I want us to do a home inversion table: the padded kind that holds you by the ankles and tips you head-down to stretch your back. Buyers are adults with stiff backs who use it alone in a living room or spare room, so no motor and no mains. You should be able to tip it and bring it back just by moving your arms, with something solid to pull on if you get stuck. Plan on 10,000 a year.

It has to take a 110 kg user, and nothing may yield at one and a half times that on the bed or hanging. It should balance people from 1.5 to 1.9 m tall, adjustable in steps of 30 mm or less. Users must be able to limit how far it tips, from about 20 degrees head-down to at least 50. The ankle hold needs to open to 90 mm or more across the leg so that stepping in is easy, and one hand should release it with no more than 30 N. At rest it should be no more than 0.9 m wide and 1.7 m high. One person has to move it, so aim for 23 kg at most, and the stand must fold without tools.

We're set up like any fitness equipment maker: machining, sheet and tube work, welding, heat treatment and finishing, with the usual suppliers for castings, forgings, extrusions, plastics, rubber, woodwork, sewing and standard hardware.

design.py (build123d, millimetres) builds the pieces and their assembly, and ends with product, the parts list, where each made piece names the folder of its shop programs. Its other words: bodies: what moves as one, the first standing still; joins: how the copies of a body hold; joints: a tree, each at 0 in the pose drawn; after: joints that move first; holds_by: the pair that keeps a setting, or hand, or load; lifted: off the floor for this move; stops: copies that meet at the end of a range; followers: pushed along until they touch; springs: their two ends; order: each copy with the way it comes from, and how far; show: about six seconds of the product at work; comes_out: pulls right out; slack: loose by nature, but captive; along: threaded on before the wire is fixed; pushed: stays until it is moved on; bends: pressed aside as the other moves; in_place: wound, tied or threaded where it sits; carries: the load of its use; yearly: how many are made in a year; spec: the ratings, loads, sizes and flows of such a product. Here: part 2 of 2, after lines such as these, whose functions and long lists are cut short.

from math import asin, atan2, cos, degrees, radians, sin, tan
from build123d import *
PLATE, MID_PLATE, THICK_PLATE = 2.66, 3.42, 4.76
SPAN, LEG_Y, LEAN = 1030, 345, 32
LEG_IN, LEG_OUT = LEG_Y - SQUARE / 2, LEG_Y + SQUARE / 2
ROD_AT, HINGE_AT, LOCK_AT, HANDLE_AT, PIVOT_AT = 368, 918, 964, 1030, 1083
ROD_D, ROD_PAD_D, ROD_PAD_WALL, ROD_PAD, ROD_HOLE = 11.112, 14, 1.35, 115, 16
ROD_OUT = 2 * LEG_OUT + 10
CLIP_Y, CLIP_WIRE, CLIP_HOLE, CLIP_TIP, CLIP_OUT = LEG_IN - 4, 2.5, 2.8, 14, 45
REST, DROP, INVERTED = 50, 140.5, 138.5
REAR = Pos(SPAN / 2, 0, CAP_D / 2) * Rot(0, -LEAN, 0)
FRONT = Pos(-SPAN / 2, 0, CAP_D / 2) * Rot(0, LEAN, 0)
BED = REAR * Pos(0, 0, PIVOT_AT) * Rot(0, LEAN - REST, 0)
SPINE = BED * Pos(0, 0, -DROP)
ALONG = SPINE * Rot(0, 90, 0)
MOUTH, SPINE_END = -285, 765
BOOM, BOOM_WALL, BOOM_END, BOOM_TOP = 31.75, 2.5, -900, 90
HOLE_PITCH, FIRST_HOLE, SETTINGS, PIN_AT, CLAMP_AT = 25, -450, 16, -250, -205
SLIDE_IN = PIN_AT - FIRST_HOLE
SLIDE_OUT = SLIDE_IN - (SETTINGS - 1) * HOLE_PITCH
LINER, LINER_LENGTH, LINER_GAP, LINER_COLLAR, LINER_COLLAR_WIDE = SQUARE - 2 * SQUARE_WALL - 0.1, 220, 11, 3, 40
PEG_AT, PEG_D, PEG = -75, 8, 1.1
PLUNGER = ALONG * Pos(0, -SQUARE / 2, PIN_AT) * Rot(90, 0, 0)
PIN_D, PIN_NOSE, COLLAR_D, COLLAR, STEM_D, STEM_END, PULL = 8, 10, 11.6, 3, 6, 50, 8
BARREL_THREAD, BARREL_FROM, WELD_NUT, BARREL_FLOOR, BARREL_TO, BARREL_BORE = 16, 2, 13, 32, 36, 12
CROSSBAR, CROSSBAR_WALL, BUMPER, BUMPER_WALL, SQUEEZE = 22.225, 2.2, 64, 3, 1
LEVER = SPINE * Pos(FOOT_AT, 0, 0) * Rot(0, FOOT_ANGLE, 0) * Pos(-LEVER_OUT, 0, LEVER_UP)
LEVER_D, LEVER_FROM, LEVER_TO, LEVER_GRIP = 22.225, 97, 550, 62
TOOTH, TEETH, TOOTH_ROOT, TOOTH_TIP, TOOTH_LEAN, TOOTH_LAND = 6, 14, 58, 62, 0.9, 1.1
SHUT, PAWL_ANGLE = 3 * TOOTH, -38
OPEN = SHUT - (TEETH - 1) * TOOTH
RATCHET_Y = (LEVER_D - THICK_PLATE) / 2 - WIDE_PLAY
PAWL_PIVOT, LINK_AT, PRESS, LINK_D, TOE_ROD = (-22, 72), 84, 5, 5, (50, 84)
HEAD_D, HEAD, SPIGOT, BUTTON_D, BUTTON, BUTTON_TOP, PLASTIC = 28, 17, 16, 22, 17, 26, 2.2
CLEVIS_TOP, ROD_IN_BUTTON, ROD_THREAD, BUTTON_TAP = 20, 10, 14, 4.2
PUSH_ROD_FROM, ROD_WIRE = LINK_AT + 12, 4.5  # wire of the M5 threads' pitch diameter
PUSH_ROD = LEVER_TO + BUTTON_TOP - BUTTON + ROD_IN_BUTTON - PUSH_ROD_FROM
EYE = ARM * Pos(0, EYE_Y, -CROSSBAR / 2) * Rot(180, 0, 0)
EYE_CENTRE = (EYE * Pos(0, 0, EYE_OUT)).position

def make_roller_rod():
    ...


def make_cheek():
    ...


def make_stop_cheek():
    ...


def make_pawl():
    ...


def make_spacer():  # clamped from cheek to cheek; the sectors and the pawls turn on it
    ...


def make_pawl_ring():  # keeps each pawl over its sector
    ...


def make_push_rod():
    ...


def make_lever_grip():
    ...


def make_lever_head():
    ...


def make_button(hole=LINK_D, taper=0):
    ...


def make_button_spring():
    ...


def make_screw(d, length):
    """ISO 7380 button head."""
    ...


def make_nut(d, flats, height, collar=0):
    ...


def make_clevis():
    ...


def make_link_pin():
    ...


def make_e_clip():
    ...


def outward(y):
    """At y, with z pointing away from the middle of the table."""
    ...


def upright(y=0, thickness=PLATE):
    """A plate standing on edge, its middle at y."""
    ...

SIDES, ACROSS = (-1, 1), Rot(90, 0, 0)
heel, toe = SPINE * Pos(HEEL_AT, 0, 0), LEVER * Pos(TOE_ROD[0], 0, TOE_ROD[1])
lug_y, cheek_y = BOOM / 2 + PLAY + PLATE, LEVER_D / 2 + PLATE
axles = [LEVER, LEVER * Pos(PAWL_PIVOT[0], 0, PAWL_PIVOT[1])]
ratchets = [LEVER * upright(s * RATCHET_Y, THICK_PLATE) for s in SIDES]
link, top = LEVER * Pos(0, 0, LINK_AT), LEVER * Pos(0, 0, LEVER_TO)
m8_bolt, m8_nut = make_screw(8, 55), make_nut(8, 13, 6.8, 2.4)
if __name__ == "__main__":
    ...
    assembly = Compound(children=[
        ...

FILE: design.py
        LEVER * upright(PLATE / 2 - cheek_y) * make_cheek(),  # Cheek-1
        LEVER * upright(cheek_y - PLATE / 2) * make_stop_cheek(),  # Stop cheek-1
        toe * ACROSS * make_roller_rod(),  # Toe rod-1
        *[a * ACROSS * make_spacer() for a in axles],  # Spacer
        *[a * outward(-cheek_y) * make_screw(8, 40) for a in axles],  # M8x40 bolt
        *[a * outward(cheek_y) * m8_nut for a in axles],  # M8 nut
        EYE * Rot(180, 0, 0) * Pos(0, 0, CROSSBAR) * m8_nut,  # M8 nut-13
        *[side * make_pawl() for side in ratchets],  # Pawl

        axles[1] * ACROSS * make_pawl_ring(),  # Pawl ring-1
        link * make_clevis(),  # Clevis-1
        link * Pos(0, 0, CLEVIS_TOP) * make_nut(LINK_D, 8, 2.5),  # Jam nut-1
        link * outward(-cheek_y - 0.7) * make_link_pin(),  # Link pin-1
        link * outward(28.35 - cheek_y) * make_e_clip(),  # E-clip-1
        LEVER * Pos(0, 0, PUSH_ROD_FROM) * Rot(0, -90, 0) * make_push_rod(),  # Push rod-1
        top * Pos(0, 0, -LEVER_GRIP / 2) * make_lever_grip(),  # Lever grip-1
        top * make_lever_head(),  # Lever head-1
        top * Pos(0, 0, PLASTIC - SPIGOT) * make_button_spring(),  # Button spring-1
        top * Pos(0, 0, BUTTON_TOP - BUTTON) * make_button(),  # Button-1
    ])


STEEL, STRONG = "mild steel S235", "structural steel S355"
BLACK, SILVER, PLATED, BLACKENED, PLASTIC_BLACK = "black paint", "#c9ccd2 paint", "zinc steel", "blackened steel", "black plastic"

MADE = [
    (STRONG, BLACK, "Rear leg, Front leg, Crossbar, Handlebar, Spine, Pivot beam, Beam lug, Bearer, Yoke bar, Yoke arm, Tread, Toe rod, "
                    "Lever tube, Cheek, Stop cheek, Handle plate, Anchor, Tether arm"),
    (STEEL, BLACK, "Floor tube, Pivot liner, Hinge plate, Bar nut, Bar seat, Pivot boss, Yoke saddle, Tread lug"),
    ("alloy steel 42CrMo4", BLACK, "Angle rod"),  # bought quenched and tempered
    (STRONG, SILVER, "Boom, Heel rod"),
    (STEEL, SILVER, "Foot tube, Gusset"),
    (STEEL, PLATED, "Leg sleeve, Hinge sleeve, Foot sleeve, Pivot sleeve, Spacer, Pawl ring, Push rod"),
    ("case-hardening steel 16MnCr5", SILVER, "Sector"),
    ("case-hardening steel 16MnCr5", PLATED, "Pawl"),
    ("bolt steel 23MnB4", PLATED, "Height pin"),
    ("free-cutting steel 11SMnPb30", BLACKENED, "Pin barrel"),
    ("spring steel", "steel", "Pin spring, Button spring"),
    ("LDPE", PLASTIC_BLACK, "Leg plug, Tread plug, Round plug, Handle plug, Boom plug"),
    ("LDPE", "#c9ccd2 plastic", "Foot plug"),
    ("HDPE", PLASTIC_BLACK, "Liner"),
    ("acetal (POM)", PLASTIC_BLACK, "Pivot bush"),
    ("ABS", PLASTIC_BLACK, "Pull knob, Lever head, Button"),
    ("TPE", "black rubber", "Foot cap, Lever grip"),
    ("rubber", "black rubber", "Bumper, Rod pad"),
    ("foam", "black rubber", "Handle grip"),
    ("foam", "#e0142d plastic", "Roller"),
    ("foam", "#d8d2b8 plastic", "Back foam, Head foam"),
    ("plywood", "plywood", "Back board, Head board"),
    ("leather", "#232428 plastic", "Back cover, Head cover"),  # PU leatherette
    ("rubber", "#7a1c1c plastic", "Back piping, Head piping"),
    ("fabric", "#e02a24 plastic", "Waist belt"),
    ("fabric", "#161616 plastic", "Tether"),
]
pieces = {name: {"folder": name.lower().replace(" ", "_"), "material": material, "finish": finish}
          for material, finish, names in MADE for name in names.split(", ")}
pieces["Heel rod"]["folder"] = pieces["Toe rod"]["folder"] = "roller_rod"
BOUGHT = {
    "M8x55 bolt": "ISO7380 M8x55", "M8x50 bolt": "ISO7380 M8x50", "M8x40 bolt": "ISO7380 M8x40", "Pivot bolt": "ISO7380 M10x100",
    "Pad screw": "ISO7380 M6x14", "M8 washer": "ISO7089 M8",
    "Jam nut": "ISO4035 M5", "M8 nut": "ISO7040 M8", "M10 nut": "ISO7040 M10", "E-clip": "DIN6799 4",
}
pieces |= {name: {"bought": standard, "finish": PLATED} for name, standard in BOUGHT.items()}

def thread(male, d, pitch, start, end, axis=Vector(0, 0, 1)):
    return {"male": male, "d": d, "pitch": pitch, "from": list(axis * start), "to": list(axis * end)}


def unit(name, *threads, finish=PLATED, material="steel"):
    return {"bought": name, "finish": finish, "material": material, "threads": list(threads)}


pieces |= {
    "Pivot washer": unit("large washer ISO 7093 M10"),
    "Ring pin": unit("ball detent pin 8 x 52 with pull ring"),
    "T-nut": unit("pronged T-nut M6 x 7", thread(False, 6, 1, -7, 1.3)),
    "Eye bolt": unit("eye bolt M8 x 35 with webbing ring", thread(True, 8, 1.25, 0, -35), finish=BLACKENED),
    "Strap ring": unit("eye bolt M8 x 35 with webbing ring", finish=BLACKENED),
    **{name: unit("steel cam buckle with snap hook for 38 mm webbing, 2.5 kN", finish=BLACKENED) for name in ("Cam buckle", "Snap hook")},
    **{f"{kind} tape": unit(f"sew-on {kind.lower()} tape 100 mm", finish="#e02a24 plastic", material="fabric") for kind in ("Hook", "Loop")},
    "Barrel nut": unit("square weld nut DIN 928 M16 x 1.5", thread(False, BARREL_THREAD, 1.5, 0, WELD_NUT), finish=BLACK),
    "Clamp nut": unit("square weld nut DIN 928 M8", thread(False, 8, 1.25, 0, 6.5), finish=BLACK),
    "Clamp knob": unit("star knob 32 with steel stud M8 x 20", thread(True, 8, 1.25, 0, -20), finish=PLASTIC_BLACK) | {"grams": 20},
    "Stop pin": unit("spring pin ISO 8752 6 x 45"),
    "R-clip": unit("spring cotter clip DIN 11024 2.5", material="spring steel") | {"flexible": True},
    "Clevis": unit("clevis DIN 71752 G5 x 10", thread(False, LINK_D, 0.8, 10, CLEVIS_TOP)),
    "Link pin": unit("grooved clevis pin 5 x 32"),
}
# Barrel, pull knob and button are screwed home with a thread adhesive that is safe on ABS.
pieces["Pin barrel"]["threads"] = [thread(True, BARREL_THREAD, 1.5, BARREL_FROM, WELD_NUT - 2.5)]
pieces["Height pin"]["threads"] = [thread(True, STEM_D, 1, BARREL_TO, STEM_END)]
pieces["Pull knob"]["threads"] = [thread(False, STEM_D, 1, 0, 15)]
pieces["Button"]["threads"] = [thread(False, LINK_D, 0.8, 0, 12)]
pieces["Push rod"]["threads"] = [thread(True, LINK_D, 0.8, a, a + ROD_THREAD, Vector(1, 0, 0)) for a in (0, PUSH_ROD - ROD_THREAD)]


def of(name, *numbers):
    return [f"{name}-{k}" for k in numbers or (1,)]


def spot(frame, x=0, y=0, z=0):
    return list((frame * Pos(x, y, z)).position)


def way(frame, x=0, y=0, z=0):
    return list(Vector(spot(frame, x, y, z)) - frame.position)


def put(copies, direction=None, travel=60):
    return {"put": copies, "from": direction, "travel": travel} if direction else {"put": copies}


def from_sides(name, near=(1,), far=(2,), travel=60):
    return [put(of(name, *near), NEAR, travel), put(of(name, *far), FAR, travel)]


def joined(how, host, name, *numbers):
    return [[copy, host, how] for copy in of(name, *numbers)]


def upholster(pad, nuts):
    return [put([f"{pad} board-1"]), put(of("T-nut", *nuts), FACE), put([f"{pad} foam-1"], FACE),
            {"put": [f"{pad} cover-1"], "in_place": "wound"},  # stretched over the foam with its piping already sewn on
            {"put": [f"{pad} piping-1"], "in_place": "wound"}]


NEAR, FAR = [0, -1, 0], [0, 1, 0]
HEADWARD, FOOTWARD, FACE, BACK = way(BED, x=1), way(BED, x=-1), way(BED, z=1), way(BED, z=-1)
LEVER_TOP, LEVER_FOOT, LEG_FRONT, LEG_BACK = way(LEVER, z=1), way(LEVER, z=-1), way(REAR, x=-1), way(REAR, x=1)
GRIP_END = way(REAR * Rot(0, 27, 0), z=-1)

product = {
    "name": "Inversion table",
    "yearly": 10000,
    "pieces": pieces,
    "bodies": {
        "stand": of("Rear leg", 1, 2) + of("Floor tube"),
        "front frame": [*of("Front leg", 1, 2), "Floor tube-2", *of("Foot cap", 3, 4), *of("Hinge plate", 1, 2, 3, 4), *of("M8x55 bolt", 1, 2, 3, 4),
                        *of("M8 nut", 1, 2), "Crossbar-1", *of("Bar nut", 1, 2), *of("Leg sleeve", 1, 2), "Anchor-1", "Bumper-1",
                        *of("M8 washer", 5, 6), *of("Hinge sleeve", 1, 2), *of("Bar seat", 1, 2)],
        "near ring pin": ["Ring pin-1"],
        "far ring pin": ["Ring pin-2"],
        "angle rod": ["Angle rod-1", "Rod pad-1"],
        "rod clip": ["R-clip-1"],
        "bed": ["Spine-1", "Leg plug-3", "Pivot beam-1", *of("Beam lug", 1, 2), *of("Pivot boss", 1, 2), *of("Pivot bush", 1, 2, 3, 4), *of("Bearer", 1, 2, 3, 4),
                *[f"{pad} {layer}-1" for pad in ("Back", "Head") for layer in ("board", "foam", "cover", "piping")], *of("T-nut", *range(1, 9)),
                *of("Pad screw", *range(1, 9)), "Tether arm-1", "Eye bolt-1", "Waist belt-1", "Hook tape-1", "Loop tape-1", "Yoke saddle-1", "Yoke bar-1",
                *of("Yoke arm", 1, 2), *of("M8x55 bolt", 9, 10), *of("M8 nut", 7, 8, 13), *of("Roller", 5, 6), *of("Round plug", 5, 6), *of("Liner", 1, 2),
                "Stop pin-2", "Barrel nut-1", "Pin barrel-1", "Pin spring-1", "Clamp nut-1", *of("Leg sleeve", 7, 8)],
        "tether": ["Tether-1", "Strap ring-1", "Cam buckle-1", "Snap hook-1"],
        "height pin": ["Height pin-1", "Pull knob-1"],
        "clamp knob": ["Clamp knob-1"],
        "boom": ["Boom-1", "Boom plug-1", "Foot tube-1", "Foot plug-1", *of("Gusset", 1, 2), *of("Sector", 1, 2), "Stop pin-1", "Tread-1", *of("Tread lug", 1, 2),
                 *of("Tread plug", 1, 2), *of("M8x50 bolt", 1, 2), *of("M8 nut", 9, 10), "Heel rod-1", *of("Roller", 1, 2),
                 *of("Round plug", 1, 2), *of("Foot sleeve", 1, 2)],
        "lever": ["Lever tube-1", "Cheek-1", "Stop cheek-1", "Toe rod-1", *of("Spacer", 1, 2), "Pawl ring-1", *of("M8x40 bolt", 1, 2), *of("M8 nut", 11, 12),
                  "Lever grip-1", "Lever head-1", "Button spring-1", *of("Roller", 3, 4), *of("Round plug", 3, 4)],
        "button": ["Button-1", "Push rod-1", "Clevis-1", "Jam nut-1", "Link pin-1", "E-clip-1"],
        "pawl 1": ["Pawl-1"],
        "pawl 2": ["Pawl-2"],
    },
    "joins": [
        # MIG welds; those of the pivot liners and bar nuts are dressed flush
        *joined("weld", "Floor tube-1", "Rear leg", 1, 2), *joined("weld", "Floor tube-2", "Front leg", 1, 2),
        *joined("weld", "Front leg-1", "Hinge plate", 1, 2), *joined("weld", "Front leg-2", "Hinge plate", 3, 4),
        *[[f"Bar seat-{k}", f"Front leg-{k}", "weld"] for k in (1, 2)],  # along the outer edges only
        *[[f"Pivot liner-{k}", f"Rear leg-{k}", "weld"] for k in (1, 2)], *joined("weld", "Crossbar-1", "Anchor"),
        *joined("weld", "Crossbar-1", "Bar nut", 1, 2), *[[f"Handlebar-{k}", f"Handle plate-{k}", "weld"] for k in (1, 2)],
        *joined("weld", "Spine-1", "Beam lug", 1, 2), *joined("weld", "Pivot beam-1", "Beam lug", 1, 2), *joined("weld", "Pivot beam-1", "Pivot boss", 1, 2),
        *joined("weld", "Spine-1", "Bearer", 1, 2, 3, 4), *joined("weld", "Spine-1", "Barrel nut"), *joined("weld", "Spine-1", "Clamp nut"),
        *joined("weld", "Yoke bar-1", "Yoke saddle"), *joined("weld", "Yoke bar-1", "Yoke arm", 1, 2),
        *joined("weld", "Boom-1", "Foot tube"), *joined("weld", "Boom-1", "Gusset", 1, 2), *joined("weld", "Foot tube-1", "Gusset", 1, 2),
        *joined("weld", "Boom-1", "Heel rod"), *joined("weld", "Spine-1", "Tether arm"),
        *joined("weld", "Foot tube-1", "Sector", 1, 2), *joined("weld", "Tread-1", "Tread lug", 1, 2),
        *[[cheek, tube, "weld"] for cheek in ("Cheek-1", "Stop cheek-1") for tube in ("Lever tube-1", "Toe rod-1")],
        # Pushed on or in
        *joined("press", "Floor tube-1", "Foot cap", 1, 2), *joined("press", "Floor tube-2", "Foot cap", 3, 4),
        *[[f"{piece}-{k}", f"{host}-{k}", "press"] for piece, host in (("Leg plug", "Rear leg"), ("Handle grip", "Handlebar"), ("Handle plug", "Handlebar"))
          for k in (1, 2)],
        *[[f"{piece}-{k}", host, "press"] for piece in ("Roller", "Round plug")
          for k, host in enumerate(["Heel rod-1"] * 2 + ["Toe rod-1"] * 2 + of("Yoke arm", 1, 2), 1)],
        *joined("press", "Crossbar-1", "Bumper"), *joined("press", "Spine-1", "Liner", 1, 2),
        *joined("press", "Pivot boss-1", "Pivot bush", 1, 2), *joined("press", "Pivot boss-2", "Pivot bush", 3, 4),
        *joined("press", "Spine-1", "Leg plug", 3), *joined("press", "Boom-1", "Boom plug"), *joined("press", "Stop pin-1", "Sector", 1, 2),
        *joined("press", "Foot tube-1", "Foot plug"), *joined("press", "Tread-1", "Tread plug", 1, 2),
        *joined("press", "Spine-1", "Stop pin", 2), *joined("press", "Lever tube-1", "Lever grip"),
        *joined("press", "Back board-1", "T-nut", 1, 2, 3, 4), *joined("press", "Head board-1", "T-nut", 5, 6, 7, 8),
        # Bonded
        *joined("glue", "Angle rod-1", "Rod pad"), *joined("glue", "Lever tube-1", "Lever head"),
        # Upholstery; the covers are stapled as well as glued
        *[[f"{pad} {a}-1", f"{pad} {b}-1", how] for pad in ("Back", "Head")
          for a, b, how in (("foam", "board", "glue"), ("cover", "board", "glue"), ("piping", "cover", "sew"))],
        *joined("sew", "Back cover-1", "Waist belt"), *joined("sew", "Waist belt-1", "Hook tape"), *joined("sew", "Waist belt-1", "Loop tape"),
        ["Tether-1", "Strap ring-1", "tie"],  # a loop that is sewn shut
        ["Cam buckle-1", "Tether-1", "clamp"],
    ],
    "joints": [
        {"name": "tilt", "type": "hinge", "on": "stand", "moves": "bed", "at": spot(BED), "axis": FAR, "range": [0, INVERTED],
         "after": {"rod clip": CLIP_OUT, "angle rod": ROD_OUT},  # with the rod in, it is a second stop behind the tether, at 94
         "holds_by": "hand"},  # it swings with the user's balance
        {"name": "fold", "type": "hinge", "on": "stand", "moves": "front frame", "at": spot(REAR, z=HINGE_AT), "axis": NEAR, "range": [0, 2 * LEAN + 0.3],
         "after": {"near ring pin": 60, "far ring pin": 60}, "holds_by": ["Ring pin-1", "Hinge plate-1"], "lifted": True},
        *[{"name": name, "type": "slide", "on": "stand", "moves": name, "at": spot(REAR, 0, s * LEG_Y, LOCK_AT), "axis": [0, s, 0], "range": [0, 60], "comes_out": True}
          for name, s in zip(("near ring pin", "far ring pin"), SIDES)],
        {"name": "angle rod", "type": "slide", "on": "stand", "moves": "angle rod", "at": spot(REAR, z=ROD_AT), "axis": FAR, "range": [0, ROD_OUT],
         "after": {"rod clip": CLIP_OUT}, "comes_out": True},
        {"name": "rod clip", "type": "slide", "on": "angle rod", "moves": "rod clip", "at": spot(REAR, 0, CLIP_Y, ROD_AT), "axis": LEG_BACK, "range": [0, CLIP_OUT],
         "comes_out": True},
        {"name": "tether", "type": "ball", "on": "bed", "moves": "tether", "at": list(EYE_CENTRE), "axis": NEAR, "slack": True},
        {"name": "height pin", "type": "slide", "on": "bed", "moves": "height pin", "at": spot(PLUNGER), "axis": NEAR, "range": [0, PULL]},
        {"name": "clamp knob", "type": "screw", "on": "bed", "moves": "clamp knob", "at": spot(ALONG, z=CLAMP_AT), "axis": BACK, "pitch": 1.25, "range": [0, 8 * 360],
         "comes_out": True},
        {"name": "height", "type": "slide", "on": "bed", "moves": "boom", "at": spot(SPINE, MOUTH), "axis": HEADWARD, "range": [SLIDE_OUT, SLIDE_IN],
         "after": {"height pin": PULL, "clamp knob": 360}, "holds_by": ["Height pin-1", "Boom-1"], "comes_out": True},
        # Only opening needs the button: closing, the pawls click over the teeth
        {"name": "lever", "type": "hinge", "on": "boom", "moves": "lever", "at": spot(LEVER), "axis": FAR, "range": [OPEN, SHUT], "after": {"button": PRESS},
         "holds_by": ["Pawl-1", "Sector-1"]},
        {"name": "button", "type": "slide", "on": "lever", "moves": "button", "at": spot(LEVER, z=LEVER_TO), "axis": LEVER_FOOT, "range": [0, PRESS]},
        *[{"name": pawl, "type": "hinge", "on": "lever", "moves": pawl, "at": spot(LEVER, PAWL_PIVOT[0], s * RATCHET_Y, PAWL_PIVOT[1]), "axis": FAR, "range": [0, 12]}
          for pawl, s in zip(("pawl 1", "pawl 2"), SIDES)],
    ],
    # The link pin in their slots drives the pawls both ways
    "followers": [{"joint": f"pawl {k}", "between": [f"Pawl-{k}", "Link pin-1"], "pushed": True} for k in (1, 2)],
    "bends": [["R-clip-1", "Angle rod-1"]],
    "stops": [
        {"joint": "tilt", "at": 0, "between": ["Boom-1", "Bumper-1"]},
        {"joint": "tilt", "at": INVERTED, "between": ["Spine-1", "Bumper-1"]},
        {"joint": "fold", "at": 0, "between": ["Front leg-1", "Rear leg-1"]},
        {"joint": "height", "at": SLIDE_IN, "between": ["Boom-1", "Stop pin-2"]},
        {"joint": "height pin", "at": 0, "between": ["Height pin-1", "Spine-1"]},
        {"joint": "height pin", "at": PULL, "between": ["Height pin-1", "Pin barrel-1"]},
        {"joint": "lever", "at": OPEN, "between": ["Stop cheek-1", "Stop pin-1"]},
        {"joint": "lever", "at": SHUT, "between": ["Roller-3", "Roller-1"]},
        {"joint": "button", "at": PRESS, "between": ["Link pin-1", "Cheek-1"]},
    ],
    "springs": [
        {"copy": "Pin spring-1", "from": ["height pin", spot(PLUNGER, z=COLLAR)], "to": ["bed", spot(PLUNGER, z=BARREL_FLOOR)]},
        {"copy": "Button spring-1", "from": ["lever", spot(LEVER, z=LEVER_TO + PLASTIC - SPIGOT)], "to": ["button", spot(LEVER, z=LEVER_TO + BUTTON_TOP - PLASTIC)]},
    ],
    "order": [
        {"group": "rear frame", "steps": [put(["Floor tube-1"]), put(of("Rear leg", 1, 2), way(REAR, z=1)), *from_sides("Pivot liner")]},
        put(["@rear frame"]), *from_sides("Foot cap"), put(of("Leg plug", 1, 2), way(REAR, z=1)), *from_sides("Hinge sleeve"),
        {"group": "front frame", "steps": [put(["Floor tube-2"]), put(of("Front leg", 1, 2), way(FRONT, z=1)), *from_sides("Hinge plate", (1, 3), (2, 4)),
                                           *from_sides("Bar seat", (2,), (1,)), *from_sides("Foot cap", (3,), (4,))]},
        put(["@front frame"], LEG_FRONT, 100), *from_sides("M8x55 bolt"), *from_sides("M8 nut", (2,), (1,)), *from_sides("Ring pin"),
        {"group": "crossbar", "steps": [put(["Crossbar-1"]), *from_sides("Bar nut"), put(["Anchor-1"], BACK), put(["Bumper-1"], FAR, LEG_Y + BUMPER)]},
        put(["@crossbar"], FACE), *from_sides("Leg sleeve"), *from_sides("M8 washer", (5,), (6,)), *from_sides("M8x55 bolt", (3,), (4,)),
        {"group": "angle rod", "steps": [put(["Angle rod-1"]), put(["Rod pad-1"], NEAR, LEG_OUT + ROD_PAD)]},
        put(["@angle rod"], FAR, ROD_OUT), put(["R-clip-1"], LEG_BACK, CLIP_OUT),
        {"group": "bed", "steps": [
            {"group": "bed frame", "steps": [put(["Pivot beam-1"]), put(of("Pivot boss", 1, 2), FACE), put(["Spine-1"], FACE, 200), put(of("Beam lug", 1, 2), FACE),
                                             put(of("Bearer", 1, 2, 3, 4), FACE), put(["Barrel nut-1"], NEAR), put(["Clamp nut-1"], BACK),
                                             put(["Tether arm-1"], BACK)]},
            put(["@bed frame"]), put(["Leg plug-3"], HEADWARD), *from_sides("Pivot bush", (1, 3), (2, 4)), *from_sides("Pivot sleeve"),
            put(["Stop pin-2"], NEAR), put(of("Leg sleeve", 7, 8), NEAR), put(["Eye bolt-1", "Strap ring-1"], BACK), put(["M8 nut-13"], FACE),
            *[{"put": [f"Liner-{k}"], "path": [way(BED, z=s * (PEG + 0.1)), way(BED, x=-LINER_LENGTH - 20)]} for k, s in zip((1, 2), SIDES)],
            {"group": "yoke", "steps": [put(["Yoke saddle-1"]), put(["Yoke bar-1"], FACE), *from_sides("Yoke arm"), put(of("Roller", 5, 6), FACE, 140),
                                        put(of("Round plug", 5, 6), FACE)]},
            put(["@yoke"], FACE), put(of("M8x55 bolt", 9, 10), NEAR), put(of("M8 nut", 7, 8), FAR),
            {"group": "backrest", "steps": [*upholster("Back", (1, 2, 3, 4)), *[{"put": of(name), "in_place": "wound"} for name in ("Waist belt", "Hook tape", "Loop tape")]]},
            {"group": "headrest", "steps": upholster("Head", (5, 6, 7, 8))},
            put(["@backrest"], FACE, 250), put(["@headrest"], FACE, 200), put(of("Pad screw", *range(1, 9)), BACK)]},
        put(["@bed"], FACE, 500), put(of("Pivot washer", 2, 4), FACE), *from_sides("Pivot washer", (3,), (1,)), *from_sides("Pivot bolt", (2,), (1,), 110),
        *from_sides("M10 nut"),
        {"group": "lever", "steps": [
            put(["Stop cheek-1"]), put(["Lever tube-1"], NEAR), put(["Cheek-1"], NEAR), put(["Toe rod-1"], NEAR, 200),
            put(["Lever grip-1"], LEVER_TOP, 70), put(["Lever head-1"], LEVER_TOP),
            {"group": "push rod", "steps": [put(["Push rod-1"]), put(["Jam nut-1"], LEVER_FOOT), put(["Clevis-1"], LEVER_FOOT)]},
            put(["@push rod"], LEVER_FOOT, 610),
            {"group": "pawls", "steps": [put(["Spacer-2"]), put(["Pawl ring-1"], NEAR), *from_sides("Pawl")]},
            put(["@pawls"], way(LEVER, x=-1)), put(["M8x40 bolt-2"], NEAR), put(["M8 nut-12"], FAR),
            put(["Link pin-1"], NEAR), put(["E-clip-1"], way(LEVER, x=-1), 10), put(["Button spring-1"], LEVER_TOP), put(["Button-1"], LEVER_TOP)]},
        {"group": "boom", "steps": [
            {"group": "boom frame", "steps": [put(["Boom-1"]), put(["Foot tube-1"], FACE), put(of("Sector", 1, 2), LEVER_TOP), *from_sides("Gusset"),
                                              put(["Heel rod-1"], NEAR, 200)]},
            put(["@boom frame"]), put(["Boom plug-1"], FOOTWARD), put(of("Foot sleeve", 1, 2), NEAR),
            {"group": "tread", "steps": [put(["Tread-1"]), put(of("Tread lug", 1, 2), LEVER_TOP), *from_sides("Tread plug")]},
            put(["@tread"], LEVER_FOOT), put(of("M8x50 bolt", 1, 2), NEAR), put(of("M8 nut", 9, 10), FAR), put(["Foot plug-1"], way(LEVER, x=-1)),
            put(["Spacer-1"], NEAR), put(["@lever"], LEVER_TOP, 100), put(["M8x40 bolt-1"], NEAR), put(["M8 nut-11"], FAR), put(["Stop pin-1"], FAR),
            *from_sides("Roller", (1, 3), (2, 4), 140), *from_sides("Round plug", (1, 3), (2, 4))]},
        put(["@boom"], FOOTWARD, BOOM_TOP - MOUTH + 20), put(["Clamp knob-1"], BACK),
        {"group": "plunger", "steps": [put(["Height pin-1"]), put(["Pin spring-1"], NEAR), put(["Pin barrel-1"], NEAR), put(["Pull knob-1"], NEAR)]},
        put(["@plunger"], NEAR),
        put(of("Leg sleeve", 3, 4, 5, 6), LEG_FRONT),
        *[step for k in (1, 2) for step in (
            {"group": f"handle {k}", "steps": [put([f"Handle plate-{k}"]), put([f"Handlebar-{k}"], LEG_FRONT),
                                               {"put": [f"Handle grip-{k}"], "along": f"Handlebar-{k}"}, put([f"Handle plug-{k}"], GRIP_END)]},
            put([f"@handle {k}"], [0, SIDES[k - 1], 0]))],
        put(of("M8x55 bolt", 5, 6, 7, 8), LEG_FRONT, 56),
        *[{"put": copies, "path": [way(REAR, x=20), [0, 60 * s, 0]]}
          for s, k in zip(SIDES, (1, 3)) for copies in (of("M8 washer", k, k + 1), of("M8 nut", k + 2, k + 3))],
        {"put": ["Tether-1"], "in_place": "threaded"},
        {"put": ["Cam buckle-1", "Snap hook-1"], "along": "Tether-1"},
    ],
    "show": [
        {"move": {"button": PRESS}, "seconds": 0.3}, {"move": {"lever": OPEN}, "seconds": 0.8}, {"move": {"lever": -6 * TOOTH}, "seconds": 0.7},
        {"move": {"button": 0}, "seconds": 0.3}, {"move": {"tilt": 88, "tether.turn": 88}, "seconds": 2.2}, {"move": {"tilt": 0, "tether.turn": 0}, "seconds": 2},
    ],
    "carries": [{"on": ["Back cover-1"], "newtons": 1080}, {"on": ["Tread-1"], "newtons": 1080}],
    "spec": {"size": [None, 810, 1570], "grams": 25400,
             "loads": [{"on": "Toe rod-1", "newtons": 1080, "way": HEADWARD, "at": spot(LEVER, TOE_ROD[0], 0, TOE_ROD[1])}, {"joint": "lever", "newtons": 250}]},
}
